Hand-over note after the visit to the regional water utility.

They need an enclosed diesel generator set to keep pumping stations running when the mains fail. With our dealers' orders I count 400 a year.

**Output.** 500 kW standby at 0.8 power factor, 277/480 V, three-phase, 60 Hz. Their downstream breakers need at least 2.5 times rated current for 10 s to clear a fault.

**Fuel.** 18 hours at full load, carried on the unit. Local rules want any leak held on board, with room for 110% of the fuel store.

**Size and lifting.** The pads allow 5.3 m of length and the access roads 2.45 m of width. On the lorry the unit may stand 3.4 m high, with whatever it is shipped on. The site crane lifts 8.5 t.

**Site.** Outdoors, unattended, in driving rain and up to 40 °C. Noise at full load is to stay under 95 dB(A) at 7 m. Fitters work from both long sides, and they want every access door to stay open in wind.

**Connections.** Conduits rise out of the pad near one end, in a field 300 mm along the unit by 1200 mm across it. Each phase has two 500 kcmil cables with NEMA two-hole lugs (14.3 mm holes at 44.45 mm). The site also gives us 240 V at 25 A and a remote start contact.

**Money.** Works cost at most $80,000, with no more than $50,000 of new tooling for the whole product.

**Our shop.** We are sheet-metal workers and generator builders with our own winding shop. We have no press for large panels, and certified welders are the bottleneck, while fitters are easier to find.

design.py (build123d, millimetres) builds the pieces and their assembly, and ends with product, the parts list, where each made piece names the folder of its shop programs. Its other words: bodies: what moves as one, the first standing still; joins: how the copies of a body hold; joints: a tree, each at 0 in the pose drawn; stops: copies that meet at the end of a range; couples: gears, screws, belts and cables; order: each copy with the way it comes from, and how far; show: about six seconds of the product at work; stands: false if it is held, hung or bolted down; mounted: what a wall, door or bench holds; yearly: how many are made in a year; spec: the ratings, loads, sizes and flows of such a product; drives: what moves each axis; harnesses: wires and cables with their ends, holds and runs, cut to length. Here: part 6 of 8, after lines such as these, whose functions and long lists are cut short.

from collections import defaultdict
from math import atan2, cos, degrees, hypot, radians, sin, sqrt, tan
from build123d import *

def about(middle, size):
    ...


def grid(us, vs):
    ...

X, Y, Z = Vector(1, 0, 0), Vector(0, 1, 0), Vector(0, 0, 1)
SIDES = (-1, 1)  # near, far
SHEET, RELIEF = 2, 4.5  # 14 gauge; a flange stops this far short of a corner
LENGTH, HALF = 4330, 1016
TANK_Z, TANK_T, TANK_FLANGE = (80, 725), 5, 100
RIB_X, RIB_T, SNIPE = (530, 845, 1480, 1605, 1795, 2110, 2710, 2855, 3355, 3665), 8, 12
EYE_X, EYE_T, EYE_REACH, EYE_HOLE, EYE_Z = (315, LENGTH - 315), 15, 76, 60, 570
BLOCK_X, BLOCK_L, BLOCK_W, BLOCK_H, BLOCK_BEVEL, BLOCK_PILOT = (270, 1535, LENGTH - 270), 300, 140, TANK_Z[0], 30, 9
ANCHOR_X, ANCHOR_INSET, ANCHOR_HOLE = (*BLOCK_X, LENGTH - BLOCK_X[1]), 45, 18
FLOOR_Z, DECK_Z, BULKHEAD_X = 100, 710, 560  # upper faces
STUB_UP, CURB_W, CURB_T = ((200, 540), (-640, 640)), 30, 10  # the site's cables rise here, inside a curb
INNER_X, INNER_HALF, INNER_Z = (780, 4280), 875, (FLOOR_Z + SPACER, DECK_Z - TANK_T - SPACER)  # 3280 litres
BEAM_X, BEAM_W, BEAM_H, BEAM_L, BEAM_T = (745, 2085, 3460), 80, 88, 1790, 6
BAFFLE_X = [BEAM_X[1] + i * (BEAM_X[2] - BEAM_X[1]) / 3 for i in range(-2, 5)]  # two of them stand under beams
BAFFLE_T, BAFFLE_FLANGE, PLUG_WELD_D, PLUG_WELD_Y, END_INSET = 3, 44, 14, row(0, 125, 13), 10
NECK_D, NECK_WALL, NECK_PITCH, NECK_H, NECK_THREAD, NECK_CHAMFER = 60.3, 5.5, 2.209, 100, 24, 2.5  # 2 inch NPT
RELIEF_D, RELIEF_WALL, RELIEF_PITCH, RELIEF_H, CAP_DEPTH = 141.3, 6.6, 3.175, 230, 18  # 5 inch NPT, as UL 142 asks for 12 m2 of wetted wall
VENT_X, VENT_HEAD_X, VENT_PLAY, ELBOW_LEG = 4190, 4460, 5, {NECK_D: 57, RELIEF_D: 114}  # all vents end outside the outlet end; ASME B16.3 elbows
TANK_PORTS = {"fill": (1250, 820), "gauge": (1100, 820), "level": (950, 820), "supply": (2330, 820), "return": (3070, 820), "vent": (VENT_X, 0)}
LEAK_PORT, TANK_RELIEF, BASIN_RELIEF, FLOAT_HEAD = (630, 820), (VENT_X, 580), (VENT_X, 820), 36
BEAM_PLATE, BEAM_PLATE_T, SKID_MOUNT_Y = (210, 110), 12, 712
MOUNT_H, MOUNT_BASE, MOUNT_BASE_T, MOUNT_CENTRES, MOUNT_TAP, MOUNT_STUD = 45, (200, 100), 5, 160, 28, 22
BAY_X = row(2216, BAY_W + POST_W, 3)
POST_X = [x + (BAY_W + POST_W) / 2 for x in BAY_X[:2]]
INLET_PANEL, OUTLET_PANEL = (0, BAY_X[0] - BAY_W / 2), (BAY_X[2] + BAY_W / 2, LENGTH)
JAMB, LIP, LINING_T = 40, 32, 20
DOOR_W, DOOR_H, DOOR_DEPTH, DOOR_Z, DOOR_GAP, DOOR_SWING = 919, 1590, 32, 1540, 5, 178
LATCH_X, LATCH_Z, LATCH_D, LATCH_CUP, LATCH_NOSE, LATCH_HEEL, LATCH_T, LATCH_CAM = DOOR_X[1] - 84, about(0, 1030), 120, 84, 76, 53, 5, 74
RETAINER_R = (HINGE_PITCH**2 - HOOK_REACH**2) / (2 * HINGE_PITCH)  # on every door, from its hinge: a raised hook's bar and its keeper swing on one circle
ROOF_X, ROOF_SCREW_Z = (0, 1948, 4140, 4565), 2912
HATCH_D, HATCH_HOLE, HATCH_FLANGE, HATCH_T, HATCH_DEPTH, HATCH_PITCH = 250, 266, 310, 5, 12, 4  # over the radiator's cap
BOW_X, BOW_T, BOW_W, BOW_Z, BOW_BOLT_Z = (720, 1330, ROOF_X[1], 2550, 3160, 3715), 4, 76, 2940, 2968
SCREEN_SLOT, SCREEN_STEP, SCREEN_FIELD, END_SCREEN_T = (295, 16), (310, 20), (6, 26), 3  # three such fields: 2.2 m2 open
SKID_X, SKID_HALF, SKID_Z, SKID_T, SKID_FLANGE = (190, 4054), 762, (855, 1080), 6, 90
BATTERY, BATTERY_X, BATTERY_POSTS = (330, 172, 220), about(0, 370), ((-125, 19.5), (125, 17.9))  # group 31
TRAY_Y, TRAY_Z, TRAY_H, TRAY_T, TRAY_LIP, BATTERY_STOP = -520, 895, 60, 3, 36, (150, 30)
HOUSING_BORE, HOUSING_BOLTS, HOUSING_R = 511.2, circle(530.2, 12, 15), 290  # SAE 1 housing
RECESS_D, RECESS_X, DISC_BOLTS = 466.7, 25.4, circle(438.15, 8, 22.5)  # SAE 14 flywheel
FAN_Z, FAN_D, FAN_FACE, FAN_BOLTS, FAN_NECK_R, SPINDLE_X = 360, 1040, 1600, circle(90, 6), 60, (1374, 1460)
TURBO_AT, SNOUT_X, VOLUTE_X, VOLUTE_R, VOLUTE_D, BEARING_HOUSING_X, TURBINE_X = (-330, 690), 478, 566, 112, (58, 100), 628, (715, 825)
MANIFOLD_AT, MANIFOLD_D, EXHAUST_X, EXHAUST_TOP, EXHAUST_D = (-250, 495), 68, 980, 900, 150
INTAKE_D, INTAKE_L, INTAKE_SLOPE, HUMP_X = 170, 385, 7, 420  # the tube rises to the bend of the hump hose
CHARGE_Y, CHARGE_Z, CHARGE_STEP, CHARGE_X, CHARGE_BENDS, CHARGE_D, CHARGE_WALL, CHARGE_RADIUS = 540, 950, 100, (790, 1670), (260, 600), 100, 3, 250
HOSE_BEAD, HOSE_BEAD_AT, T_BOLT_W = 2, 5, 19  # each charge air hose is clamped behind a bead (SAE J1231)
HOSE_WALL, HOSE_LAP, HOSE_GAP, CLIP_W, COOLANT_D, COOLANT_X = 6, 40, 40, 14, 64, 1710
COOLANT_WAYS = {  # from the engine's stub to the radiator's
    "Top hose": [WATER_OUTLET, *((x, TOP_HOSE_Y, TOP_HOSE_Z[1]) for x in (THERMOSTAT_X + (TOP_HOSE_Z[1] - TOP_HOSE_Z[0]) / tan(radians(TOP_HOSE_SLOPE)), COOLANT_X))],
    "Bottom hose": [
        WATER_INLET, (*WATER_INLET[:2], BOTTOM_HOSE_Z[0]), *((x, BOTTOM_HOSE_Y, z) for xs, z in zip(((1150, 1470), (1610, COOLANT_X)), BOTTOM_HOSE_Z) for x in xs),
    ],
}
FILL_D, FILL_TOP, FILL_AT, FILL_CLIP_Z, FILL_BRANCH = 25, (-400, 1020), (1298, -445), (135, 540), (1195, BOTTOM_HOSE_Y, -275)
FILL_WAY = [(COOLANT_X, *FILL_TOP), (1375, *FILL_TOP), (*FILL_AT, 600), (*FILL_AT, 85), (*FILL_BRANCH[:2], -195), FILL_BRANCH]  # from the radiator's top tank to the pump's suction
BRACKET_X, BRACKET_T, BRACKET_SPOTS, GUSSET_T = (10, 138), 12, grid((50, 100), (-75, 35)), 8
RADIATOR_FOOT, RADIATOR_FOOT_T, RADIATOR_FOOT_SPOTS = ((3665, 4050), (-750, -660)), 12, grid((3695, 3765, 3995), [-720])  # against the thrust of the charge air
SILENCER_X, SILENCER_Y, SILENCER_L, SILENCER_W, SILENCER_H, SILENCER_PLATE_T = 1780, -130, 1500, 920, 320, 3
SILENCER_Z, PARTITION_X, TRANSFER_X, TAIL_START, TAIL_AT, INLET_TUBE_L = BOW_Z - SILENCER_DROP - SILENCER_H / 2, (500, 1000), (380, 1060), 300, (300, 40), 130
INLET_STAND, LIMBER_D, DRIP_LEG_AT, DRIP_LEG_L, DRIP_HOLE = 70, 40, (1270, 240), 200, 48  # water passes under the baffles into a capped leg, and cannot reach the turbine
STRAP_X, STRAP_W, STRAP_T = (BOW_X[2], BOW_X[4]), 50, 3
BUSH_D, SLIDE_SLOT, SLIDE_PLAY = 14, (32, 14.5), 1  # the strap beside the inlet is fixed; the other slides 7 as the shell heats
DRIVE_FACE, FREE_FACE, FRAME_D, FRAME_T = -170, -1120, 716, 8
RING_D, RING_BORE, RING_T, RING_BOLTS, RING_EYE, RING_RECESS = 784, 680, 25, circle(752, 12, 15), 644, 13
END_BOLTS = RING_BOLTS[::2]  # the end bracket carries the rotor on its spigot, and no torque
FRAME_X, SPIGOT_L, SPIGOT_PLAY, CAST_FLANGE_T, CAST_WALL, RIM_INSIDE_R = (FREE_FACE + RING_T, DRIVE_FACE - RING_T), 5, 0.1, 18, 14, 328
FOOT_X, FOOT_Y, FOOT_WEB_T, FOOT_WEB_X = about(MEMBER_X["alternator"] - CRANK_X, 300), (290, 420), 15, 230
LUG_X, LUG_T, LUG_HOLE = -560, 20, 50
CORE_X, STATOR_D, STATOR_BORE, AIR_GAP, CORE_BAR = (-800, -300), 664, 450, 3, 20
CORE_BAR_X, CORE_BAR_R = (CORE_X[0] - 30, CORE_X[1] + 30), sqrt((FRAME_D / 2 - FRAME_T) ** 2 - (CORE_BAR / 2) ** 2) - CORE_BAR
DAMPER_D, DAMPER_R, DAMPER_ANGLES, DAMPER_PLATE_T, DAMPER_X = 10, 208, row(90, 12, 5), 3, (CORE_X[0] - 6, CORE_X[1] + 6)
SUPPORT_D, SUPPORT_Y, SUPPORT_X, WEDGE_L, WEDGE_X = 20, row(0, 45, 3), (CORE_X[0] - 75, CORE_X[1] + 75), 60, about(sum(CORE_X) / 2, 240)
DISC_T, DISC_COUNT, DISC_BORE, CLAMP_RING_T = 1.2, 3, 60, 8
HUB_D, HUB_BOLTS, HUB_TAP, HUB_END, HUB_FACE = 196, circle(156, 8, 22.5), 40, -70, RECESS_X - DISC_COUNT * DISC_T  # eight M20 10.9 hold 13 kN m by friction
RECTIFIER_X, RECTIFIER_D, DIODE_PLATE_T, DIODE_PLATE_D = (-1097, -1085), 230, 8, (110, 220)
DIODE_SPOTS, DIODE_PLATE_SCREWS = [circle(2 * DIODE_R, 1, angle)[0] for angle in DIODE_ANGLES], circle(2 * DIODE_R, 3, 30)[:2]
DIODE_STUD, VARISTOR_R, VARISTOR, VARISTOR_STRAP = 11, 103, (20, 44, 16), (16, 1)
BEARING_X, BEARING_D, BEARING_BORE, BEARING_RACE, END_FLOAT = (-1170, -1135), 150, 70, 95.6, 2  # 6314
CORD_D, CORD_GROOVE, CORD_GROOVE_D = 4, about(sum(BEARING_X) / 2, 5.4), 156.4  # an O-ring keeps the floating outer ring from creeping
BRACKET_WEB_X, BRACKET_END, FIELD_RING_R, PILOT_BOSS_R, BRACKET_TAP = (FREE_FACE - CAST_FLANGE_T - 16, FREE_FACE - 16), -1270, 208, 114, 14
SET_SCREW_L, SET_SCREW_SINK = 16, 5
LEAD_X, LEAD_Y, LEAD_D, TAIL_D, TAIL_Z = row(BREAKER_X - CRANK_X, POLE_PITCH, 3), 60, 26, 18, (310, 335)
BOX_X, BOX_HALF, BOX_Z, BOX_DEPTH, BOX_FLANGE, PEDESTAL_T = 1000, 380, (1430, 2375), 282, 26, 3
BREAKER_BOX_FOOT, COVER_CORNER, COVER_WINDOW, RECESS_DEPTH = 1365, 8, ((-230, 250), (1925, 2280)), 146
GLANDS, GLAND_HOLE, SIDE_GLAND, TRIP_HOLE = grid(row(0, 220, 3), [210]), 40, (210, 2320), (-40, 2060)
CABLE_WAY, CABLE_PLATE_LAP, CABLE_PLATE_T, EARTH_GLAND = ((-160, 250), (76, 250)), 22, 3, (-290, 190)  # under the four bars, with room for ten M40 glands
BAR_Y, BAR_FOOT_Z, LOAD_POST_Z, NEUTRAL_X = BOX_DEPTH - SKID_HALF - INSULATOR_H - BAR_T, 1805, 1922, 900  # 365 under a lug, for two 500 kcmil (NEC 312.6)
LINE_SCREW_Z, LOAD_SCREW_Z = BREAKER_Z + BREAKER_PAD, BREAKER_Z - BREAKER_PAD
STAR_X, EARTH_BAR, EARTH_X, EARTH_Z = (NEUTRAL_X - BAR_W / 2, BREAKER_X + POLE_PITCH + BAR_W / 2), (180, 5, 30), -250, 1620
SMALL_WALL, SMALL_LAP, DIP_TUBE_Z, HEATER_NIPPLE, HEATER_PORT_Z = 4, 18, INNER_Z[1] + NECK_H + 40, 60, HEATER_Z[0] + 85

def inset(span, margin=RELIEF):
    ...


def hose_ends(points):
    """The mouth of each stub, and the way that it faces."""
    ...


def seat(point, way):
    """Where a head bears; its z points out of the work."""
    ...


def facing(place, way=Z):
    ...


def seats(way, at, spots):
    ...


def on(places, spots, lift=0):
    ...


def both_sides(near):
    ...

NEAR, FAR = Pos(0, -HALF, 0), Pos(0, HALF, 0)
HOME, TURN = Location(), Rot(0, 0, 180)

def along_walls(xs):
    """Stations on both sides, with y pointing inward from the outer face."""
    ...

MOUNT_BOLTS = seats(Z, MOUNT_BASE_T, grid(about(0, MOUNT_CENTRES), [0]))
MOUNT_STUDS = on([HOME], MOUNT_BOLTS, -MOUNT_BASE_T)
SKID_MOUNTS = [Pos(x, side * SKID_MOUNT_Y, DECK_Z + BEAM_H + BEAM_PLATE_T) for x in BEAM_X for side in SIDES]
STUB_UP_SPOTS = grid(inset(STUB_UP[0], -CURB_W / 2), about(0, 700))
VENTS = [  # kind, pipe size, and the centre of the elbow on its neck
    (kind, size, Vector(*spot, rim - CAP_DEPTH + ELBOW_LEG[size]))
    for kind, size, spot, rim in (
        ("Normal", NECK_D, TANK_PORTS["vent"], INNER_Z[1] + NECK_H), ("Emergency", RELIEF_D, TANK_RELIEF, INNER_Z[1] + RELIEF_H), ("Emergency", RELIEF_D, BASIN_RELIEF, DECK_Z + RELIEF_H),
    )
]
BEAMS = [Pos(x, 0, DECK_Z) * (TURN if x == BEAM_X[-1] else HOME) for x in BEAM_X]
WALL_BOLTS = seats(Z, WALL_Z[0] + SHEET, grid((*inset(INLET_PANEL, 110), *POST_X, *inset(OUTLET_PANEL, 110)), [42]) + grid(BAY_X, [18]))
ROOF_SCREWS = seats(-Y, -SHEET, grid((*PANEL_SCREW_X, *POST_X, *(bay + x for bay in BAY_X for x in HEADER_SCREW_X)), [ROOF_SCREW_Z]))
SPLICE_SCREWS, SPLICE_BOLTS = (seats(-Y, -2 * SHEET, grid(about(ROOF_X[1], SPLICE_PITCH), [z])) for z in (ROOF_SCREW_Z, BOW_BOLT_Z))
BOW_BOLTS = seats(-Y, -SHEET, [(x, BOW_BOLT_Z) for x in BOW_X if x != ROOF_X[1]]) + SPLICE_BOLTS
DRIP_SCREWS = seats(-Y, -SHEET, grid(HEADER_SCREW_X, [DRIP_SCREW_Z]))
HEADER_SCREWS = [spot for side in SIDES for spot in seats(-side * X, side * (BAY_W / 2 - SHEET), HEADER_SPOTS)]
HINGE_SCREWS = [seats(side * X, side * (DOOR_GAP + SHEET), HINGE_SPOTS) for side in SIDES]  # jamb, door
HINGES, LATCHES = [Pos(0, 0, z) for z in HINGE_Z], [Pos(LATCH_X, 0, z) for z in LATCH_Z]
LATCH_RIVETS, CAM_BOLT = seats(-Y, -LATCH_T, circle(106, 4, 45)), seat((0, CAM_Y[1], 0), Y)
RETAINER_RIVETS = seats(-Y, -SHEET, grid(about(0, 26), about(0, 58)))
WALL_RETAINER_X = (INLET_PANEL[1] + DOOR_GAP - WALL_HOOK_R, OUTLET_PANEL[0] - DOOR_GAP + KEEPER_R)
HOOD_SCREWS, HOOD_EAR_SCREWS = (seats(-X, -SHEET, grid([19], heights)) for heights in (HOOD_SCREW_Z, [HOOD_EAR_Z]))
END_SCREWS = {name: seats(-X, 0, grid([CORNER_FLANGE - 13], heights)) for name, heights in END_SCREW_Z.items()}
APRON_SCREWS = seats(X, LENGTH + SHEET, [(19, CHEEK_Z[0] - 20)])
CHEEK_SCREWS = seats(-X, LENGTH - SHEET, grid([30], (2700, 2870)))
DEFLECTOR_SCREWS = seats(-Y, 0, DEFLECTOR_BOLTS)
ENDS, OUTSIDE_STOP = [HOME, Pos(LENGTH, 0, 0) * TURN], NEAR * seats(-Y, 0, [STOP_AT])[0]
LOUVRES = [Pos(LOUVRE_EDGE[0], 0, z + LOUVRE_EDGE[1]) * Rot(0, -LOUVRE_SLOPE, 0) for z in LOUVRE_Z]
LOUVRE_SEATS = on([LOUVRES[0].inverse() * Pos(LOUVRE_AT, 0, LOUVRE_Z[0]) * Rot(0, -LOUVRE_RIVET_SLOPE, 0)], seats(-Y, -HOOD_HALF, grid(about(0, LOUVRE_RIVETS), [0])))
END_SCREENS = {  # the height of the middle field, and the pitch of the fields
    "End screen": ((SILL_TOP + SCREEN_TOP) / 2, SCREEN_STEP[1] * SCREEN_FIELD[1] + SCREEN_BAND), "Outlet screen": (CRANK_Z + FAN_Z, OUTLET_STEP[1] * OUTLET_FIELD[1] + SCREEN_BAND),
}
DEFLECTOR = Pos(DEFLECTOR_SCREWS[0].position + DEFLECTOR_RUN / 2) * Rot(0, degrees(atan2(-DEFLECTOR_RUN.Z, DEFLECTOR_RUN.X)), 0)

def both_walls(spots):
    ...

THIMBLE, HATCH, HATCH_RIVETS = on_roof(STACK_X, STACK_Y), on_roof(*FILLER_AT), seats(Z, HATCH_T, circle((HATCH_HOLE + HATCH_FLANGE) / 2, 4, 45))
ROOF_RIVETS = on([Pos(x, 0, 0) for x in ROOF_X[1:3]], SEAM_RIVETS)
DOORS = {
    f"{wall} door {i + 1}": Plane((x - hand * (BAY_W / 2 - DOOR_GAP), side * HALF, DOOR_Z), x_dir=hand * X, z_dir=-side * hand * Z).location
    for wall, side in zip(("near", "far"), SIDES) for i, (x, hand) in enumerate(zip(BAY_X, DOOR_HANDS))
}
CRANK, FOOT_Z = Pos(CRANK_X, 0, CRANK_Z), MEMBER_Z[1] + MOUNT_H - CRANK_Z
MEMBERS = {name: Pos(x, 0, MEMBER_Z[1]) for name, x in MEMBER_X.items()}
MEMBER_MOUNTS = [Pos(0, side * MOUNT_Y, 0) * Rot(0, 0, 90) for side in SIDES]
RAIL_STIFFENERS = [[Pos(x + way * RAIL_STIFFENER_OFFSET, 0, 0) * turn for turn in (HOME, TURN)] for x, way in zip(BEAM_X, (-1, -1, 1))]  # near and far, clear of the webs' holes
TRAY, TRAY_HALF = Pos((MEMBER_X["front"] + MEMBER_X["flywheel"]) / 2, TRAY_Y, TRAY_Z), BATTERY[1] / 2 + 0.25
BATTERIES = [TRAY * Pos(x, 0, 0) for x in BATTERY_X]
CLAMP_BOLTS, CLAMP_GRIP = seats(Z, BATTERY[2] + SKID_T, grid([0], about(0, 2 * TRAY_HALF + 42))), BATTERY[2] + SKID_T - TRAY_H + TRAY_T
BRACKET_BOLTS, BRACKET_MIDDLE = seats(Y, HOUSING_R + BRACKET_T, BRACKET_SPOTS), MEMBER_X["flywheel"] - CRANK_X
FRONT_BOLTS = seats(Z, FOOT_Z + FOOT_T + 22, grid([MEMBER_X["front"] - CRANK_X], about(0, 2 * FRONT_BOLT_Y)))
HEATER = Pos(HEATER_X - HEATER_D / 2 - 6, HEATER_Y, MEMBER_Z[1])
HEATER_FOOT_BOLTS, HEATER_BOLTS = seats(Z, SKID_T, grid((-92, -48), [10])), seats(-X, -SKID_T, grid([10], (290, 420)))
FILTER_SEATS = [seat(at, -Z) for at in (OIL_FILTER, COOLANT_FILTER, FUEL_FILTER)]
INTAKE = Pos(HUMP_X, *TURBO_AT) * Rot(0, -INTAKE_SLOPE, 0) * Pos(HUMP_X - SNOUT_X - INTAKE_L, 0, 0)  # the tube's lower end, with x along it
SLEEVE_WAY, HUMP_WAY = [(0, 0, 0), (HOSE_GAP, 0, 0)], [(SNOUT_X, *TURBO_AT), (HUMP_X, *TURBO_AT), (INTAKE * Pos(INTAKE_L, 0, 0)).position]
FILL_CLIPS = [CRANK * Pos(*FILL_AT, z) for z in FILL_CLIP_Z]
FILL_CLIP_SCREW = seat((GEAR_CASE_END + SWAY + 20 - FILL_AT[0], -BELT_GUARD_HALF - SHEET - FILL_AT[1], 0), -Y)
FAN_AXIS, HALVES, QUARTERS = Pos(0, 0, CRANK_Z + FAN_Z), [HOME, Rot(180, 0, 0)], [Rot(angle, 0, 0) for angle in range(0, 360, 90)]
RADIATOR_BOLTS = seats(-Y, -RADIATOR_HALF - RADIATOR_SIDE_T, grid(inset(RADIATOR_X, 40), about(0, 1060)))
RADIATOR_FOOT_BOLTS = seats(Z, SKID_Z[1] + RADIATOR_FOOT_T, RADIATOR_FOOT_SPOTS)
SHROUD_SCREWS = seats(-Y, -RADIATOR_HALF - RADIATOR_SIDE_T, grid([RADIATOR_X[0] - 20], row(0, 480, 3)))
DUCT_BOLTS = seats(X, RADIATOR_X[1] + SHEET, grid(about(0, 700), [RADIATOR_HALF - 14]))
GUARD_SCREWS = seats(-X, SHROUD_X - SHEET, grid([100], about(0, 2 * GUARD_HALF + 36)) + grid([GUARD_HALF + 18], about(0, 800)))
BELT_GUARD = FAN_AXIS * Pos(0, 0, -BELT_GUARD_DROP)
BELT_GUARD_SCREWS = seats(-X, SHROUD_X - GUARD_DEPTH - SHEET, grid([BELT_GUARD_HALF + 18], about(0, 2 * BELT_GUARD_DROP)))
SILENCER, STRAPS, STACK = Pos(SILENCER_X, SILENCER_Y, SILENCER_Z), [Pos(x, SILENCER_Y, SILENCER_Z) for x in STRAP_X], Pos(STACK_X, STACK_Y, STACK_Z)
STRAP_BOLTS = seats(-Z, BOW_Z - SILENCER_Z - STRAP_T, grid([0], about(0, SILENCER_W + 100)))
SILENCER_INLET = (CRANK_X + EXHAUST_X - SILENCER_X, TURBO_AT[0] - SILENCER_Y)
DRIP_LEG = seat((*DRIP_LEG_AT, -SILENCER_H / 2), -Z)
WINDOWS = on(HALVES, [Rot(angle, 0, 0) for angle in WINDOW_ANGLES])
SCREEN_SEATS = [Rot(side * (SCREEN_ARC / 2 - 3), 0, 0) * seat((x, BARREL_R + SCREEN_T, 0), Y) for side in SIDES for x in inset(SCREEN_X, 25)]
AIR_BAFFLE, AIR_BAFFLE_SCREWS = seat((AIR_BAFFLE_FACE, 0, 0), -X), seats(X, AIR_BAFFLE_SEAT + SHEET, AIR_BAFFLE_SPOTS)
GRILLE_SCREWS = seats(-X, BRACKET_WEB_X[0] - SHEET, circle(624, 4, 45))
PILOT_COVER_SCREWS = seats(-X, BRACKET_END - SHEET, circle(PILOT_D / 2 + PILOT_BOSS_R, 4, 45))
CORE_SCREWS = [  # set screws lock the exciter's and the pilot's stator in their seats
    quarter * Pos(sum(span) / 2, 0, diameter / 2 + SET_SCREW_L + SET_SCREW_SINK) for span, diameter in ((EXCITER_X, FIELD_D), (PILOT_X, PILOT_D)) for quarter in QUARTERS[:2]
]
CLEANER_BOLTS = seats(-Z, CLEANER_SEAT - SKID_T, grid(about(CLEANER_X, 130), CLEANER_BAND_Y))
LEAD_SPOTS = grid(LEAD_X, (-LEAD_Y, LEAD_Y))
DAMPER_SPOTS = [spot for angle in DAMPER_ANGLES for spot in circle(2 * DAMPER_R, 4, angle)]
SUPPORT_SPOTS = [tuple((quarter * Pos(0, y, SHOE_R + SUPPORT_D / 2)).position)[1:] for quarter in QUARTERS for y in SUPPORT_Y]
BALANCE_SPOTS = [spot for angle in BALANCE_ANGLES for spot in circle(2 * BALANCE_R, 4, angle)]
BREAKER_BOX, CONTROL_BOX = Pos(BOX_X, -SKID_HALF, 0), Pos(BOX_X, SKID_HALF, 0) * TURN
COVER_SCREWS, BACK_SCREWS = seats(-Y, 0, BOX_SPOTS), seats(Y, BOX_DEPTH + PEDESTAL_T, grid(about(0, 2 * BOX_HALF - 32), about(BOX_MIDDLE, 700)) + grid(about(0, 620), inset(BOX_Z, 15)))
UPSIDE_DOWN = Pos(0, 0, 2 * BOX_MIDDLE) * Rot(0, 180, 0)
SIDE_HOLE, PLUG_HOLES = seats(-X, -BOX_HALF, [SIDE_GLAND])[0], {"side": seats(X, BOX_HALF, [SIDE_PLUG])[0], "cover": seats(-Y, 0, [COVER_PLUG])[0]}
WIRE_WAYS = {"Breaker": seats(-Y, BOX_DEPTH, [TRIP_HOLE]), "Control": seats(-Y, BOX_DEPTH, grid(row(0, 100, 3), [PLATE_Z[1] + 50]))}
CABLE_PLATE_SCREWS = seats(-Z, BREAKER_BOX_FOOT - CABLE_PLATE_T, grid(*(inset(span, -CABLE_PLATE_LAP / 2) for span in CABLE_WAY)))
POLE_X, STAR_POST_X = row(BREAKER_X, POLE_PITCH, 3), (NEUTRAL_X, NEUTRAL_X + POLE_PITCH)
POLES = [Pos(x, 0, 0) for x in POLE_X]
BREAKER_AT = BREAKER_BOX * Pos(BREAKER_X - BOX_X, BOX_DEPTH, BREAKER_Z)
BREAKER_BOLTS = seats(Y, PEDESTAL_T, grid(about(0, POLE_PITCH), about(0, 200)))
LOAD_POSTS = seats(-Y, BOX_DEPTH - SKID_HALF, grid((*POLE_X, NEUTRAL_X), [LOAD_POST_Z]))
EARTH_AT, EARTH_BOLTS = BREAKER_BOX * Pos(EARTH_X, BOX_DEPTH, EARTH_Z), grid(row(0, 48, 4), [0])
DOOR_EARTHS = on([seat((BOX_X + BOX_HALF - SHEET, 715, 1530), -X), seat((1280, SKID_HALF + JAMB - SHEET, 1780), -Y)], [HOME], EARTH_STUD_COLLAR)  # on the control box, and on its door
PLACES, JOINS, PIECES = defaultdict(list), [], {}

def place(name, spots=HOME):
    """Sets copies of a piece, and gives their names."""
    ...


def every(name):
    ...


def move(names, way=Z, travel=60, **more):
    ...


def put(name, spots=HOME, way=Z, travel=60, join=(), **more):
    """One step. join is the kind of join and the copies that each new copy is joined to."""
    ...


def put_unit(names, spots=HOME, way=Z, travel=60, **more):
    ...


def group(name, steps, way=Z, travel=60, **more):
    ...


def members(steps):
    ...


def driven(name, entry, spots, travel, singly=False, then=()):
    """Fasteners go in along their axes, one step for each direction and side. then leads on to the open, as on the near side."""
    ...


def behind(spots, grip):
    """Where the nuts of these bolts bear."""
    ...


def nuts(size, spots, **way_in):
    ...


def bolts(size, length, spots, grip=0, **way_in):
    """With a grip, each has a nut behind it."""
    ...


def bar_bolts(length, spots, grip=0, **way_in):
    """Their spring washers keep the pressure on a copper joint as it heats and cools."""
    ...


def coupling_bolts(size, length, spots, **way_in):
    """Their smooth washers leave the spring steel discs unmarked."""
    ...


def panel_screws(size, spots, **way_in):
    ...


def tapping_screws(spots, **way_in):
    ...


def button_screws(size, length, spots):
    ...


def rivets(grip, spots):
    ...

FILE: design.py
def tank_steps():
    shell, sides = "Inner tank shell-1", ("Near tank side-1", "Far tank side-1")
    ports = {name: Pos(*spot, INNER_Z[1]) for name, spot in TANK_PORTS.items()}
    leak, reliefs, rim = Pos(*LEAK_PORT, DECK_Z), [Pos(*TANK_RELIEF, INNER_Z[1]), Pos(*BASIN_RELIEF, DECK_Z)], Pos(0, 0, NECK_H)
    inner = [
        put("Inner tank shell"),
        put("Tank baffle", [Pos(x, 0, 0) for x in BAFFLE_X], Z, 600, ("weld", shell)),
        put("Inner tank end", [Pos(x, 0, 0) for x in inset(INNER_X, END_INSET)], Z, 600, ("weld", shell)),
        put("Inner tank lid", Pos(0, 0, INNER_Z[1]), join=("weld", shell, *every("Inner tank end"), *every("Tank baffle"))),
        put("Tank neck", list(ports.values()), join=("weld", "Inner tank lid-1")),
        put("Relief neck", reliefs[0], join=("weld", "Inner tank lid-1")),
    ]
    feet = put("Tank spacer", [Pos(x, 0, FLOOR_Z) for x in (*INNER_X, *BAFFLE_X)], join=("weld", "Basin floor-1"))
    JOINS.extend([shell, foot, "weld"] for foot in feet["put"][:2])  # through the basin's ends, before they are closed
    weldment = [
        put("Basin floor", Pos(0, 0, FLOOR_Z)),
        feet,
        put("Near tank side", NEAR, -Y, join=("weld", "Basin floor-1", *feet["put"])),
        put("Far tank side", FAR, Y, join=("weld", "Basin floor-1", *feet["put"])),
        *group("inner tank", inner, Z, 700),
        put("Tank spacer", [Pos(x, 0, INNER_Z[1]) for x in (INNER_X[0], *BEAM_X[1:])], join=("weld", "Inner tank lid-1", *sides)),
        put("Basin bulkhead", Pos(BULKHEAD_X, 0, 0), -X, join=("weld", "Basin floor-1", *sides)),
        put("Tank end", HOME, -X, join=("weld", *sides)),
        put("Tank end", Pos(LENGTH - TANK_T, 0, 0), X, join=("weld", *sides, "Basin floor-1")),
        put("Tank deck", Pos(0, 0, DECK_Z), Z, RELIEF_H, ("weld", *sides, *every("Tank end"), "Basin bulkhead-1")),
        *(put("Neck collar", Pos(*spot, DECK_Z), Z, NECK_H, ("weld", "Tank deck-1", neck)) for spot, neck in zip(TANK_PORTS.values(), every("Tank neck"))),
        put("Relief collar", Pos(*TANK_RELIEF, DECK_Z), Z, RELIEF_H, ("weld", "Tank deck-1", "Relief neck-1")),
        put("Cable curb", Pos(0, 0, DECK_Z), join=("weld", "Tank deck-1")),
        put("Tank neck", leak, join=("weld", "Tank deck-1")),
        put("Relief neck", reliefs[1], join=("weld", "Tank deck-1")),
    ]
    for way, side, ribs, eyes in zip((-Y, Y), sides, along_walls(RIB_X), along_walls(EYE_X)):
        weldment += [put("Tank rib", ribs, way, 120, ("weld", side)), put("Lifting eye", eyes, way, 120, ("weld", side))]
    for i, beam in enumerate(BEAMS):
        weldment += [
            put("Mounting beam", beam, join=("weld", "Tank deck-1")),
            put("Beam stiffener", [beam * Pos(0, side * SKID_MOUNT_Y, 0) for side in SIDES], facing(beam, X), 100, ("weld", f"Mounting beam-{i + 1}")),
            put("Mount plate", SKID_MOUNTS[2 * i : 2 * i + 2], join=("weld", f"Mounting beam-{i + 1}")),
        ]
    for stations in along_walls(BLOCK_X):
        weldment += [put("Shipping block", on(stations, [Pos(0, BLOCK_W / 2, 0)]), -Z), put("Lag screw", on(stations, [Pos(0, ANCHOR_INSET, TANK_Z[0] + TANK_T)]), Z, 75)]
    return [
        *group("tank", weldment),
        put("Fill cap", ports["fill"] * rim),
        put("Fuel gauge", ports["gauge"] * rim, Z, 700),
        put("Level switch", ports["level"] * rim, Z, 700),
        put("Leak switch", leak * rim, Z, 750),
        put("Dip tube", [ports["supply"] * rim, ports["return"] * rim], Z, 700),
        *(put(f"{kind} vent elbow", Pos(centre)) for kind, _, centre in VENTS),
        put("Blanking plate", Pos(0, 0, DECK_Z + CURB_T)),
        *bolts(5, 10, seats(Z, DECK_Z + CURB_T + SHEET, STUB_UP_SPOTS)),
        put("Skid mount", SKID_MOUNTS),
        *bolts(12, 25, on(SKID_MOUNTS, MOUNT_BOLTS)),
    ]


MOVING, HOOKS = {}, {}  # the copies of each moving body; where each retainer hook hangs


def upright(x, side):
    return Pos(x, side * HALF, DOOR_Z) * (TURN if side > 0 else HOME)


def retainer_steps(spot, hook):
    out = facing(spot, -Y)
    step = put_unit(("Retainer base", "Retainer hook"), spot, out) if hook else put("Retainer keeper", spot, out)
    if hook:
        HOOKS[f"hook {len(HOOKS) + 1}"] = spot
        MOVING[f"hook {len(HOOKS)}"] = step["put"][1:]
    return [step, *rivets(2 * SHEET, on([spot], RETAINER_RIVETS))]


def door_steps(name, door):
    inward, along, flipped = facing(door, Y), facing(door, X), Pos(0, 2 * SHEET + LINING_T, 0) * Rot(180, 0, 0)
    hinges, leaf = on([door], HINGES), put("Door", door)
    bench = [
        leaf,
        put("Door stiffener", door, inward, join=("weld", *leaf["put"])),  # spot welds
        put_unit(("Hinge frame leaf", "Hinge door leaf"), hinges, -along),
        *button_screws(4, 6, on(hinges, HINGE_SCREWS[1])),
        *retainer_steps(upright((door * Pos(RETAINER_R, 0, 0)).position.X, round(-inward.Y)), hook=not name.endswith("1")),
        put("Door lining", [door, door * flipped], inward, join=("glue", *leaf["put"])),
    ]
    jamb_screws = button_screws(4, 6, on(hinges, HINGE_SCREWS[0]))
    steps = [*group(name, bench, -inward), *jamb_screws]
    for i, latch in enumerate(on([door], LATCHES)):
        steps += [put_unit(("Latch housing", "Latch handle"), latch, -inward), *rivets(LATCH_T + SHEET, on([latch], LATCH_RIVETS))]
        cam = [put("Latch cam", latch, inward, 50), *bolts(6, 12, [latch * CAM_BOLT], then=[Y * 40])]
        MOVING[f"{name} latch {i + 1}"] = every("Latch handle")[-1:] + members(cam)
        steps += cam
    others = sum(MOVING.values(), every("Hinge frame leaf") + members(jamb_screws))
    MOVING[name] = [copy for copy in members(steps) if copy not in others]
    return steps


def vent_steps():
    steps = []
    for kind, size, centre in VENTS:
        outside = Pos(VENT_HEAD_X, centre.Y, centre.Z)
        steps += [put(f"{kind} vent nipple", Pos(centre), X, 120), put(f"{kind} vent elbow", outside * Rot(0, 180, 0), X), put(f"{kind} vent", outside * Pos(0, 0, ELBOW_LEG[size]))]
    return steps


def screen_steps():
    """The ribs stand on the side to which the air flows, clear of louvres and duct."""
    steps = []
    for (name, (middle, pitch)), end, face in zip(END_SCREENS.items(), ENDS, (SHEET + END_SCREEN_T, LENGTH - SHEET)):
        ribs = [Pos(face, 0, z) * Rot(0, 0, -90) for z in about(middle, pitch)]
        steps += group(name.lower(), [put(name, end), put("Screen rib", ribs, X, join=("weld", f"{name}-1"))], facing(end, -X))
    return steps


def wall_steps():
    steps = [put("Inlet sill", ENDS[0]), put("Outlet sill", ENDS[1], X), *drain_steps(), *screen_steps()]
    for wall, station, out, posts, bays in zip(("Near", "Far"), (NEAR, FAR), (-Y, Y), along_walls(POST_X), along_walls(BAY_X)):
        steps += [put(f"{wall} inlet panel", station, out), put(f"{wall} outlet panel", station, out), put("Door post", posts, out), put("Door sill", bays, out), put("Door header", bays, out)]
        steps += [*panel_screws(8, on(bays, HEADER_SCREWS), then=[Y * 60]), put("Drip rail", bays[1], out), *panel_screws(6.3, on(bays, DRIP_SCREWS))]
        if wall == "Near":
            steps.append(put("Rain deflector", DEFLECTOR, Y))
    for spot in WALL_BOLTS:  # each comes in by the nearest doorway
        along = min((x - spot.position.X for x in BAY_X), key=abs)
        steps += bolts(8, 16, both_walls([spot]), then=[Z * 50, Y * 60, Z * 400, X * along + Z * 100, -Y * 400])
    steps += nuts(8, behind(both_walls(WALL_BOLTS), SHEET + TANK_T), then=[-Y * 80])
    steps += panel_screws(8, both_walls(DEFLECTOR_SCREWS))
    for end in ENDS:
        steps += [*panel_screws(6.3, on([end], both_walls(END_SCREWS["sill"]))), *bolts(6, 12, on([end], both_walls(END_SCREWS["screen"])))]
    steps += vent_steps()
    hood = [
        put("Hood cover"),
        put("Near hood side", NEAR, -Y, join=("weld", "Hood cover-1")),
        put("Far hood side", FAR, Y, join=("weld", "Hood cover-1")),
        put("Inlet louvre", LOUVRES, X, 250),
        *rivets(2 * SHEET, both_sides(on(LOUVRES, LOUVRE_SEATS))),
    ]
    overhang = [put("Outlet apron"), put("Near outlet cheek", NEAR, -Y, join=("weld", "Outlet apron-1")), put("Far outlet cheek", FAR, Y, join=("weld", "Outlet apron-1"))]
    return [
        *steps,
        put("Inlet gable", HOME, X), *panel_screws(6.3, both_walls(END_SCREWS["gable"])),
        *group("hood", hood, -X), *panel_screws(8, both_walls(HOOD_SCREWS + HOOD_EAR_SCREWS)),
        *group("overhang", overhang, X), *panel_screws(8, both_walls(APRON_SCREWS)), *panel_screws(8, both_walls(CHEEK_SCREWS), then=[Y * 40]),
    ]

def roof_steps():
    sheets, (sliding, fixed) = ("Inlet roof-1", "Outlet roof-1", "Roof cap-1"), (on([strap], STRAP_BOLTS) for strap in STRAPS)
    bushes = on(sliding, [HOME], SLIDE_PLAY)
    roof = [
        put("Roof cap"), put("Roof thimble", THIMBLE, facing(THIMBLE), join=("weld", "Roof cap-1")), put("Roof seam strip", Pos(ROOF_X[2], 0, 0)),
        put("Outlet roof", HOME, -X), put("Roof splice", Pos(ROOF_X[1], 0, 0), Z, 200), put("Inlet roof", HOME, -X),
        *(put("Seam sealant", Pos(x, 0, 0), join=("glue", *sheets[i : i + 2]), in_place="poured") for i, x in enumerate(ROOF_X[1:3])),
        put("Roof bow", [Pos(x, 0, 0) for x in BOW_X], -Z, 200), *bolts(8, 16, both_walls(BOW_BOLTS)), *rivets(2 * SHEET, ROOF_RIVETS),
        put("Hatch ring", HATCH, facing(HATCH), join=("glue", "Outlet roof-1")), *rivets(HATCH_T + SHEET, on([HATCH], HATCH_RIVETS)), put("Hatch lid", HATCH, facing(HATCH)),
        *group("silencer", silencer_steps(), -Z, 250), *bolts(10, 25, fixed, STRAP_T + BOW_T, then=[X * 80]),
        put("Slide bush", bushes, -Z, 10), *bolts(10, 25, bushes, SLIDE_PLAY + STRAP_T + BOW_T, then=[X * 80]),
    ]
    JOINS.append(["Rain cap collar-1", "Stack elbow-1", "clamp"])
    MOVING["rain cap"] = ["Rain cap flap-1"]
    return [
        *group("roof", roof, Z, 600), *panel_screws(8, both_walls(ROOF_SCREWS + SPLICE_SCREWS)),
        put("Storm collar", STACK, join=("clamp", "Stack elbow-1")), put_unit(("Rain cap collar", "Rain cap flap"), STACK),
    ]


def stop_steps(spot):
    return [put_unit(("Stop switch", "Stop button"), spot, facing(spot)), put("Stop contacts", spot, -facing(spot))]


def lining_steps():
    steps, inside = [], Pos(0, -2 * SHEET - LINING_T, 0)
    for wall, side, inlet, (outlet,) in zip(("Near", "Far"), SIDES, (NEAR, FAR * inside), along_walls([sum(OUTLET_PANEL) / 2])):
        steps += retainer_steps(upright(WALL_RETAINER_X[0], side), hook=True) + retainer_steps(upright(WALL_RETAINER_X[1], side), hook=False)
        steps += [put("Inlet lining", inlet, -side * Y, join=("glue", f"{wall} inlet panel-1")), put("Outlet lining", outlet, join=("glue", f"{wall} outlet panel-1"), path=[-side * Y * 60, -X * 400])]
    steps += [put("Header lining", spot, facing(spot, Y), join=("glue", header)) for header, spot in zip(every("Door header"), PLACES["Door header"])]
    return steps + stop_steps(OUTSIDE_STOP)


def hanging_steps():
    steps = []
    for n, (name, door) in enumerate(DOORS.items()):
        wall, bay = divmod(n, 3)
        jambs = [f"{('Near', 'Far')[wall]} inlet panel-1", *every("Door post")[2 * wall : 2 * wall + 2], f"{('Near', 'Far')[wall]} outlet panel-1"][bay : bay + 2]
        steps += [put("Door seal", door, facing(door, -Y), join=("glue", *jambs, f"Door header-{n + 1}", f"Door sill-{n + 1}")), *door_steps(name, door)]
    return steps


ENGINE_PARTS = (
    "Engine", "Crankshaft", "Turbo compressor", "Exhaust manifold", "Engine loom",
    "Starter motor", "Charging alternator", "Charging pulley", "Fan idler", "Charging idler",
)


def stiffener_steps():
    *under_members, in_front = RAIL_STIFFENERS
    steps = []
    for i, rail in enumerate(("Near skid rail-1", "Far skid rail-1")):
        inward = facing(in_front[i], Y)
        for pair, member in zip(under_members, ("Skid member-2", "Skid member-4")):
            steps.append(put("Member stiffener", pair[i], join=("weld", rail, member), path=[inward * 100, -Z * 150]))
        steps.append(put("Rail stiffener", in_front[i], inward, 100, ("weld", rail)))
    return steps


def skid_steps():
    mounts = on([MEMBERS[name] for name in ("alternator", "flywheel", "front")], MEMBER_MOUNTS)
    return [
        put("Near skid rail"),
        put("Skid member", list(MEMBERS.values()), Y, 100, ("weld", "Near skid rail-1")),
        put("Far skid rail", HOME, Y, 100, ("weld", *every("Skid member"))),
        *stiffener_steps(),
        put("Battery tray", TRAY, Z, 120, ("weld", *every("Skid member")[3:5])),
        put("Battery stop", on(BATTERIES, [Pos(x, 0, 0) for x in about(0, BATTERY[0] + TRAY_T + 1)]), join=("weld", "Battery tray-1")),
        put("Rubber mount", mounts), *nuts(12, behind(on(mounts, MOUNT_STUDS), SKID_T)),
    ]


def clip_seats(points, lap):
    """Each clip lies in the middle of its stub, with its screw toward the near doors."""
    return [Plane(mouth - way * lap / 2, x_dir=way if way.X + way.Z > 0 else -way, z_dir=-Y).location for mouth, way in hose_ends(points)]


def hose_steps(name, spot, bore, points, way, stubs, travel=60):
    """A hose, with a clip at each end, is pushed on the first of its two stubs."""
    hose = put(name, spot, join=("press", *stubs))  # drawn as stretched over the stub, where its clips squeeze it
    ends = zip(clip_seats(points, HOSE_LAP), hose_ends(points))
    clips = [put(f"Hose clip {bore + 2 * HOSE_WALL}", spot * clip, facing(spot, -onward), HOSE_LAP, ("clamp", *hose["put"])) for clip, (_, onward) in ends]
    return group(hose["put"][0].lower(), [hose, *clips], way, travel)


def air_hose_steps(bore, spot, way, *stubs):
    return hose_steps(f"Air hose {bore}", CRANK * spot, bore, SLEEVE_WAY, way, stubs)


def fill_hose_steps():
    hose, ends = ("clamp", "Fill hose-1"), zip(clip_seats(FILL_WAY, SMALL_LAP), hose_ends(FILL_WAY))
    return [
        put("Fill hose clip", FILL_CLIPS, -Y), *tapping_screws(on(FILL_CLIPS, [FILL_CLIP_SCREW])),
        *(put(f"Hose clip {FILL_D + 2 * SMALL_WALL}", CRANK * clip, way, 40, hose) for clip, (_, way) in ends),
        put("Fill hose", CRANK, join=("press", "Radiator-1", "Bottom hose-1"), in_place="threaded"),
    ]


def engine_steps():
    hub = CRANK * Pos(0, 0, FAN_Z)
    steps = [move(put_unit(ENGINE_PARTS, CRANK)["put"] + place("Fan hub", hub))]
    steps += [put(f"{fluid} filter", CRANK * spot, -Z, 20) for fluid, spot in zip(("Oil", "Coolant", "Fuel"), FILTER_SEATS)]
    for side, spot in zip(SIDES, (CRANK * Pos(2 * BRACKET_MIDDLE, 0, 0) * TURN, CRANK)):
        angle, webs = put("Engine bracket", spot), [spot * Pos(x, HOUSING_R + BRACKET_T, FOOT_Z + BRACKET_T) for x in about(BRACKET_MIDDLE, 100)]
        steps += group(angle["put"][0].lower(), [angle, put("Engine bracket gusset", webs, side * Y, join=("weld", *angle["put"]))], side * Y)
    fan = [put("Fan", hub, X), *bolts(10, 25, on([hub], seats(X, FAN_FACE + 6, FAN_BOLTS)))]
    MOVING.update({"fan": ["Fan hub-1", *members(fan)], "charging pulley": ["Charging pulley-1"], "fan idler": ["Fan idler-1"], "charging idler": ["Charging idler-1"]})
    return [
        *steps, *bolts(16, 40, on([CRANK], both_sides(BRACKET_BOLTS))),
        put("Front engine bearer", MEMBERS["front"] * Pos(0, 0, MOUNT_H), -Z), *bolts(16, 40, on([CRANK], FRONT_BOLTS)),
        put("Charging belt", CRANK, in_place="wound"), put("Fan belt", CRANK, in_place="wound"),  # endless, laid on with the tensioners levered back
        *fan, drain_valve("Oil"),
    ]


def charge_pipe_steps(y):
    bent = put("Charge air pipe", CRANK * Pos(CHARGE_X[0], y, CHARGE_Z))
    ends = zip(SIDES, inset(CHARGE_X, HOSE_BEAD_AT), (CHARGE_Z, CHARGE_Z + CHARGE_STEP))
    return [bent, *(put("Hose bead", CRANK * seat((x, y, z), X), side * X, 20, ("weld", *bent["put"])) for side, x, z in ends)]


def radiator_side_steps():
    steps = []
    for wall, side, half in zip(("Near", "Far"), SIDES, HALVES):
        post = [put(f"{wall} radiator side", FAN_AXIS), put("Radiator foot", Pos(0, 0, SKID_Z[1] + RADIATOR_FOOT_T / 2) * half, -Z, join=("weld", f"{wall} radiator side-1"))]
        steps += group(f"{wall.lower()} radiator side", post, side * Y)
    return steps


def cooling_steps():
    steps = [
        *hose_steps("Hump hose", CRANK, INTAKE_D, HUMP_WAY, -X, ("Turbo compressor-1", "Intake tube-1")),
        put("Intake tube", CRANK * INTAKE * seat((0, 0, 0), X), facing(INTAKE, -X)),
        *air_hose_steps(INTAKE_D, INTAKE * Pos(-HOSE_GAP, 0, 0), facing(INTAKE, -X), "Intake tube-1", "Air cleaner-1"),
        put("Air cleaner", CRANK, -X), *bolts(10, 20, on([CRANK], CLEANER_BOLTS)),
        put("Exhaust bellows", CRANK * Pos(EXHAUST_X, TURBO_AT[0], EXHAUST_TOP - HOSE_LAP), join=("clamp", "Exhaust manifold-1", "Silencer inlet-1")),  # its band clamps are drawn as plain cuffs
    ]
    for i, (y, stub) in enumerate(zip(about(0, 2 * CHARGE_Y), ("Turbo compressor-1", "Engine-1"))):
        steps += [
            *air_hose_steps(CHARGE_D, Pos(CHARGE_X[0] - HOSE_GAP, y, CHARGE_Z), X, stub, f"Charge air pipe-{i + 1}"),
            *group(f"charge air pipe {i + 1}", charge_pipe_steps(y), X),
            *air_hose_steps(CHARGE_D, Pos(CHARGE_X[1], y, CHARGE_Z + CHARGE_STEP), X, f"Charge air pipe-{i + 1}", "Radiator-1"),
        ]
    for name, points in COOLANT_WAYS.items():
        steps += hose_steps(name, CRANK, COOLANT_D, points, hose_ends(points)[0][1], ("Engine-1", "Radiator-1"), HOSE_LAP + 2)
    pack = [
        put("Radiator", FAN_AXIS), *radiator_side_steps(), *bolts(10, 20, on([FAN_AXIS], both_sides(RADIATOR_BOLTS))),
        put("Fan shroud", FAN_AXIS, -X), *panel_screws(8, on([FAN_AXIS], both_sides(SHROUD_SCREWS))),
        *(put("Duct wall", FAN_AXIS * quarter, X) for quarter in QUARTERS), *bolts(8, 16, on([FAN_AXIS], on(QUARTERS, DUCT_BOLTS)), singly=True),
        put("Duct seal", FAN_AXIS, X, join=("glue", *every("Duct wall"))), drain_valve("Coolant"),
    ]
    steps += [*group("radiator", pack, X, 400), *bolts(12, 40, both_sides(RADIATOR_FOOT_BOLTS), RADIATOR_FOOT_T + SKID_T)]
    steps += [*(put("Fan guard", FAN_AXIS * half, facing(half, Y), 600) for half in HALVES), *panel_screws(6.3, on([FAN_AXIS], on(HALVES, GUARD_SCREWS)), singly=True)]
    steps += [put("Belt guard", BELT_GUARD, Y, 600), put("Near belt guard", BELT_GUARD, -Y, 600), *panel_screws(6.3, on([BELT_GUARD], on(HALVES, BELT_GUARD_SCREWS)), singly=True)]
    post = [put("Heater bracket", HEATER), put("Heater gusset", HEATER * Pos(-SKID_T, -26, SKID_T) * Rot(0, 0, 90), -X, join=("weld", "Heater bracket-1"))]
    post += [put("Coolant heater", HEATER, X), *bolts(8, 16, on([HEATER], HEATER_BOLTS))]
    return [
        *steps, *fill_hose_steps(), *group("heater", post), *bolts(8, 16, on([HEATER], HEATER_FOOT_BOLTS)),
        put("Battery", BATTERIES, Z, 200), put("Battery clamp", BATTERIES),
        *bolts(8, 180, on(BATTERIES, CLAMP_BOLTS)), *nuts(8, behind(on(BATTERIES, CLAMP_BOLTS), CLAMP_GRIP), then=[-Z * 90]),
    ]


def silencer_steps():
    shell, (rear, front) = "Silencer shell-1", inset((0, SILENCER_L), END_INSET)
    return [
        put("Tail pipe", SILENCER * seat((TAIL_START, *TAIL_AT), X)),
        put("Silencer baffle", [SILENCER * Pos(x, 0, 0) for x in PARTITION_X], -X, 750, ("weld", "Tail pipe-1")),
        put("Transfer tube", SILENCER * seat((TRANSFER_X[0], 0, 0), X), -X, 600, ("weld", *every("Silencer baffle"))),
        put("Silencer shell", SILENCER, -X, 1250, ("weld", *every("Silencer baffle"))),
        put("Silencer rear end", SILENCER * Pos(rear, 0, 0), -X, join=("weld", shell)),
        put("Silencer front end", SILENCER * Pos(front, 0, 0), X, 1050, ("weld", shell, "Tail pipe-1")),
        put("Silencer inlet", SILENCER * Pos(*SILENCER_INLET, INLET_STAND - SILENCER_H / 2 - INLET_TUBE_L), -Z, 100, ("weld", shell)),
        put("Drip leg", SILENCER * DRIP_LEG, -Z, join=("weld", shell)), put("Drain cap", SILENCER * DRIP_LEG * Pos(0, 0, DRIP_LEG_L), -Z),
        put("Stack elbow", STACK, X, join=("weld", "Tail pipe-1")),
        *(put(name, strap, -Z, 400, ("weld", shell)) for name, strap in zip(("Sliding strap", "Silencer strap"), STRAPS)),
        put("Exhaust jacket", SILENCER, in_place="tied"),
    ]


def rotor_steps():
    shaft, core, plates = ("press", "Rotor shaft-1"), "Rotor core-1", on([CRANK * Pos(RECTIFIER_X[0], 0, 0)], HALVES)
    steps = [
        put("Rotor core", CRANK),
        put("Damper bar", [CRANK * Pos(0, *spot) for spot in DAMPER_SPOTS], X, 520),
        put("Damper plate", CRANK * Pos(CORE_X[1], 0, 0), X, join=("solder", *every("Damper bar"))),  # brazed by torch
        put("Damper plate", CRANK * Pos(CORE_X[0] - DAMPER_PLATE_T, 0, 0), -X, join=("solder", *every("Damper bar"))),
        put("Coil support rod", [CRANK * Pos(0, *spot) for spot in SUPPORT_SPOTS], X, 620, ("glue", core)),
        put("Field coil", on([CRANK], QUARTERS), join=("glue", core), in_place="wound"),
        *(put("Coil wedge", on([CRANK * Pos(x, 0, 0)], QUARTERS), side * X, 260, ("glue", core)) for side, x in zip(SIDES, WEDGE_X)),
    ]
    rings = [CRANK * Pos(x, 0, 0) * turn for x, turn in zip(SUPPORT_X, (TURN, HOME))]
    JOINS.append([core, "Rotor shaft-1", "press"])
    screws = on(plates, seats(-X, -DIODE_PLATE_T, DIODE_PLATE_SCREWS))
    armature = [put("Exciter rotor core", CRANK, join=shaft), put("Exciter rotor winding", CRANK, join=("glue", "Exciter rotor core-1"), in_place="wound")]
    return [
        put("Rotor shaft", CRANK), put("Hub key", CRANK), put("Core key", CRANK),
        *group("poles", steps, -X, 1050), *(put("Balance ring", ring, facing(ring, X), 400, ("weld", *every("Coil support rod"))) for ring in rings),
        *group("exciter armature", armature, -X, 300),
        put("Rectifier disc", CRANK, -X, 180, shaft), put("Rectifier circlip", CRANK, -X, 180),
        put("Diode plate", plates, -X), put("Varistor", plates[0] * Pos(-DIODE_PLATE_T, 0, 0), -X),
        *bolts(6, 20, [screw * Pos(0, 0, VARISTOR_STRAP[1] * (screw.position.Y < 0)) for screw in screws]),
        *(put(name, on([plate], seats(-X, -DIODE_PLATE_T, DIODE_SPOTS)), -X, 12) for name, plate in zip(("Forward diode", "Reverse diode"), plates)),
        put("Blower", CRANK, X, 180, shaft), put("Coupling hub", CRANK, X, 100, shaft),
        *(put("Coupling disc", CRANK * Pos(HUB_FACE + i * DISC_T, 0, 0), X) for i in range(DISC_COUNT)),
        put("Disc clamp ring", CRANK * Pos(RECESS_X, 0, 0), X), *coupling_bolts(20, 50, on([CRANK], seats(X, RECESS_X + CLAMP_RING_T, HUB_BOLTS))),
        put_unit(("Bearing inner ring", "Bearing outer ring"), CRANK * seat((BEARING_X[0], 0, 0), X), -X, 120),
        put("Circlip", CRANK, -X, 90),
        *(put("Balance weight", ring * seats(X, 0, BALANCE_SPOTS)[4], facing(ring, X), 15) for ring in rings),  # the whole rotor is balanced last, wired and impregnated
    ]


def stator_steps():
    shell, feet = ("weld", "Alternator shell-1"), on([CRANK * Pos(sum(FOOT_X) / 2, 0, 0)], [HOME, TURN])
    steps = [
        put("Stator core", CRANK),
        put("Core bar", [CRANK * Rot(angle, 0, 0) * Pos(0, 0, CORE_BAR_R) for angle in range(30, 360, 60)], X, 560, ("weld", "Stator core-1")),
        put("Alternator shell", CRANK, -X, 700, ("weld", *every("Core bar"))),
        put("Frame ring", CRANK * Pos(FREE_FACE, 0, 0), -X, join=shell), put("Frame ring", CRANK * Pos(DRIVE_FACE, 0, 0) * TURN, X, join=shell),
    ]
    for foot in feet:
        webs = put("Foot web", [foot * Pos(x, 0, 0) for x in about(0, FOOT_WEB_X)], -Z, join=shell)
        steps += [webs, put("Alternator foot", foot * Pos(0, 0, FOOT_Z), -Z, join=("weld", *webs["put"]))]
    collar = CRANK * Pos(LEAD_X[1], 0, 0)
    return [
        *steps,
        put("Alternator lug", CRANK * Pos(LUG_X, 0, 0), join=shell), put("Cleaner bracket", CRANK, join=shell),
        put("Lead collar", collar, join=shell), put("Lead collar", collar * TURN, join=(*shell, "Lead collar-1")),
        put("Stator winding", CRANK, join=("glue", "Stator core-1"), in_place="wound"),
        put("Stator lead", [CRANK * Pos(x, y, 0) * (TURN if y < 0 else HOME) for x, y in LEAD_SPOTS], Z, 100, ("crimp", "Stator winding-1")),
    ]


def window_bolts(kind, size, length, face, spots):
    """Each comes in by the adaptor's nearest window, and through the gap in front of the blower."""
    steps, lane = [], HUB_END + 15
    for y, z in spots:
        start = Vector(0, -abs(y), z)
        out = max((facing(window, Y) for window in WINDOWS), key=start.dot)
        steps += kind(size, length, [CRANK * seat((face, y, z), -X)], then=[X * (lane - face + length + 2), out * RIM_INSIDE_R - start, out * 60])
    return steps


def alternator_steps():
    """It is built whole, standing on its end bracket while the rotor is lowered in. Then it is offered to the engine, and bolted on through the adaptor's windows."""
    rotor, disc_bolts = group("rotor", rotor_steps(), X, 1150), window_bolts(coupling_bolts, 12, 30, HUB_FACE, DISC_BOLTS)
    pilot = [put("Pilot hub", CRANK, join=("press", "Rotor shaft-1")), put("Pilot magnet", CRANK, -X, join=("glue", "Pilot hub-1"))]
    MOVING["rotor"] = ["Crankshaft-1", *(copy for copy in members(rotor + disc_bolts + pilot) if copy != "Bearing outer ring-1")]
    JOINS.append(["Bearing inner ring-1", "Rotor shaft-1", "press"])
    # The O-ring is folded into its groove and squeezed by the bearing, which still floats
    bracket = [put("End bracket", CRANK), put("Bearing O-ring", CRANK * seat((sum(CORD_GROOVE) / 2, 0, 0), X), join=("press", "End bracket-1", "Bearing outer ring-1"), in_place="opened")]
    for core, winding, way in (("Exciter field core", "Exciter field winding", X), ("Pilot stator core", "Pilot winding", -X)):
        bracket += group(winding.lower(), [put(core, CRANK, join=("press", "End bracket-1")), put(winding, CRANK, join=("glue", f"{core}-1"), in_place="wound")], way, 100)
    bracket += driven(f"Set screw M8x{SET_SCREW_L}", {"bought": f"ISO4026 M8x{SET_SCREW_L}"}, on([CRANK], CORE_SCREWS, -SET_SCREW_SINK), 30)
    alternator = [
        *group("stator", stator_steps()),
        put("Air baffle", CRANK * AIR_BAFFLE, X), *button_screws(5, 12, on([CRANK], AIR_BAFFLE_SCREWS)),
        *group("end bracket", bracket, -X, 300), *bolts(12, 40, on([CRANK], seats(-X, FREE_FACE - CAST_FLANGE_T, END_BOLTS))),
        *rotor,
        put("Adaptor", CRANK, X, 240), *bolts(12, 40, on([CRANK], seats(X, DRIVE_FACE + CAST_FLANGE_T, RING_BOLTS)), singly=True),
        *group("pilot rotor", pilot, -X, 80),
        put("Pilot cover", CRANK * Pos(BRACKET_END, 0, 0), -X), put("Inlet grille", CRANK * Pos(BRACKET_WEB_X[0], 0, 0), -X, 140),
        *bolts(6, 12, on([CRANK], PILOT_COVER_SCREWS + GRILLE_SCREWS)),
    ]
    return [
        *group("alternator", alternator, -X, 100), *window_bolts(bolts, 10, 30, -CAST_WALL, HOUSING_BOLTS), *disc_bolts,
        *(put("Blower screen", CRANK * half, facing(half, Y), 300) for half in HALVES), *bolts(6, 12, on([CRANK], on(HALVES, SCREEN_SEATS))),
    ]


def box_steps(name, box, floor, sides, grommets, plugs):
    """A hole that no cable passes has a blind plug."""
    out = facing(box, -Y)
    return [
        put(f"{name} pedestal side", box), put("Pedestal grommet", on([box], WIRE_WAYS[name]), out, 10), put(floor, box, out), put("Box end", box * UPSIDE_DOWN, out),
        *(put(side, spot, facing(spot, -X)) for side, spot in zip(sides, (box, box * UPSIDE_DOWN))), *tapping_screws(on([box], BACK_SCREWS)),
        *(put(kind, spot, facing(spot), 10) for kind, holes in (("Grommet", grommets), ("Blind plug", plugs)) for spot in on([box], holes)),
    ]


def control_box_steps():
    *used, spare = seats(-Z, BOX_Z[0], GLANDS)
    steps = box_steps("Control", CONTROL_BOX, "Gland plate", ["Box side"] * 2, [*used, UPSIDE_DOWN * SIDE_HOLE], [spare, SIDE_HOLE])
    return [*steps, put("Earth stud", DOOR_EARTHS[0], join=("weld", "Box side-1"), path=[-X * 80, Y * 200])]


def insulator_steps(feet, thickness):
    return [put("Busbar insulator", feet, facing(feet[0])), *bolts(10, 20, on(feet, [Rot(180, 0, 0)], thickness))]


def breaker_box_steps():
    sides, grommets = ("Breaker box left side", "Breaker box right side"), [*seats(-Z, BREAKER_BOX_FOOT, [EARTH_GLAND]), SIDE_HOLE]
    return [
        *box_steps("Breaker", BREAKER_BOX, "Breaker box floor", sides, grommets, [PLUG_HOLES["side"]]),
        put("Load cable plate", BREAKER_BOX, -Z), *tapping_screws(on([BREAKER_BOX], CABLE_PLATE_SCREWS)),
        put_unit(("Breaker", "Breaker toggle"), BREAKER_AT, -Y, 300), *bolts(8, 16, on([BREAKER_AT], BREAKER_BOLTS)),
        *insulator_steps(LOAD_POSTS, PEDESTAL_T),
        put("Load bar", on(POLES, [Pos(0, BAR_Y, 0)]), -Y, 300), *bar_bolts(30, seats(-Y, BAR_Y, grid(POLE_X, (LOAD_POST_Z, LOAD_SCREW_Z)))),
        put("Earth bar", EARTH_AT, -Y, 300), *bolts(8, 20, on([EARTH_AT], seats(-Y, -EARTH_BAR[1], EARTH_BOLTS)), EARTH_BAR[1] + PEDESTAL_T),
    ]
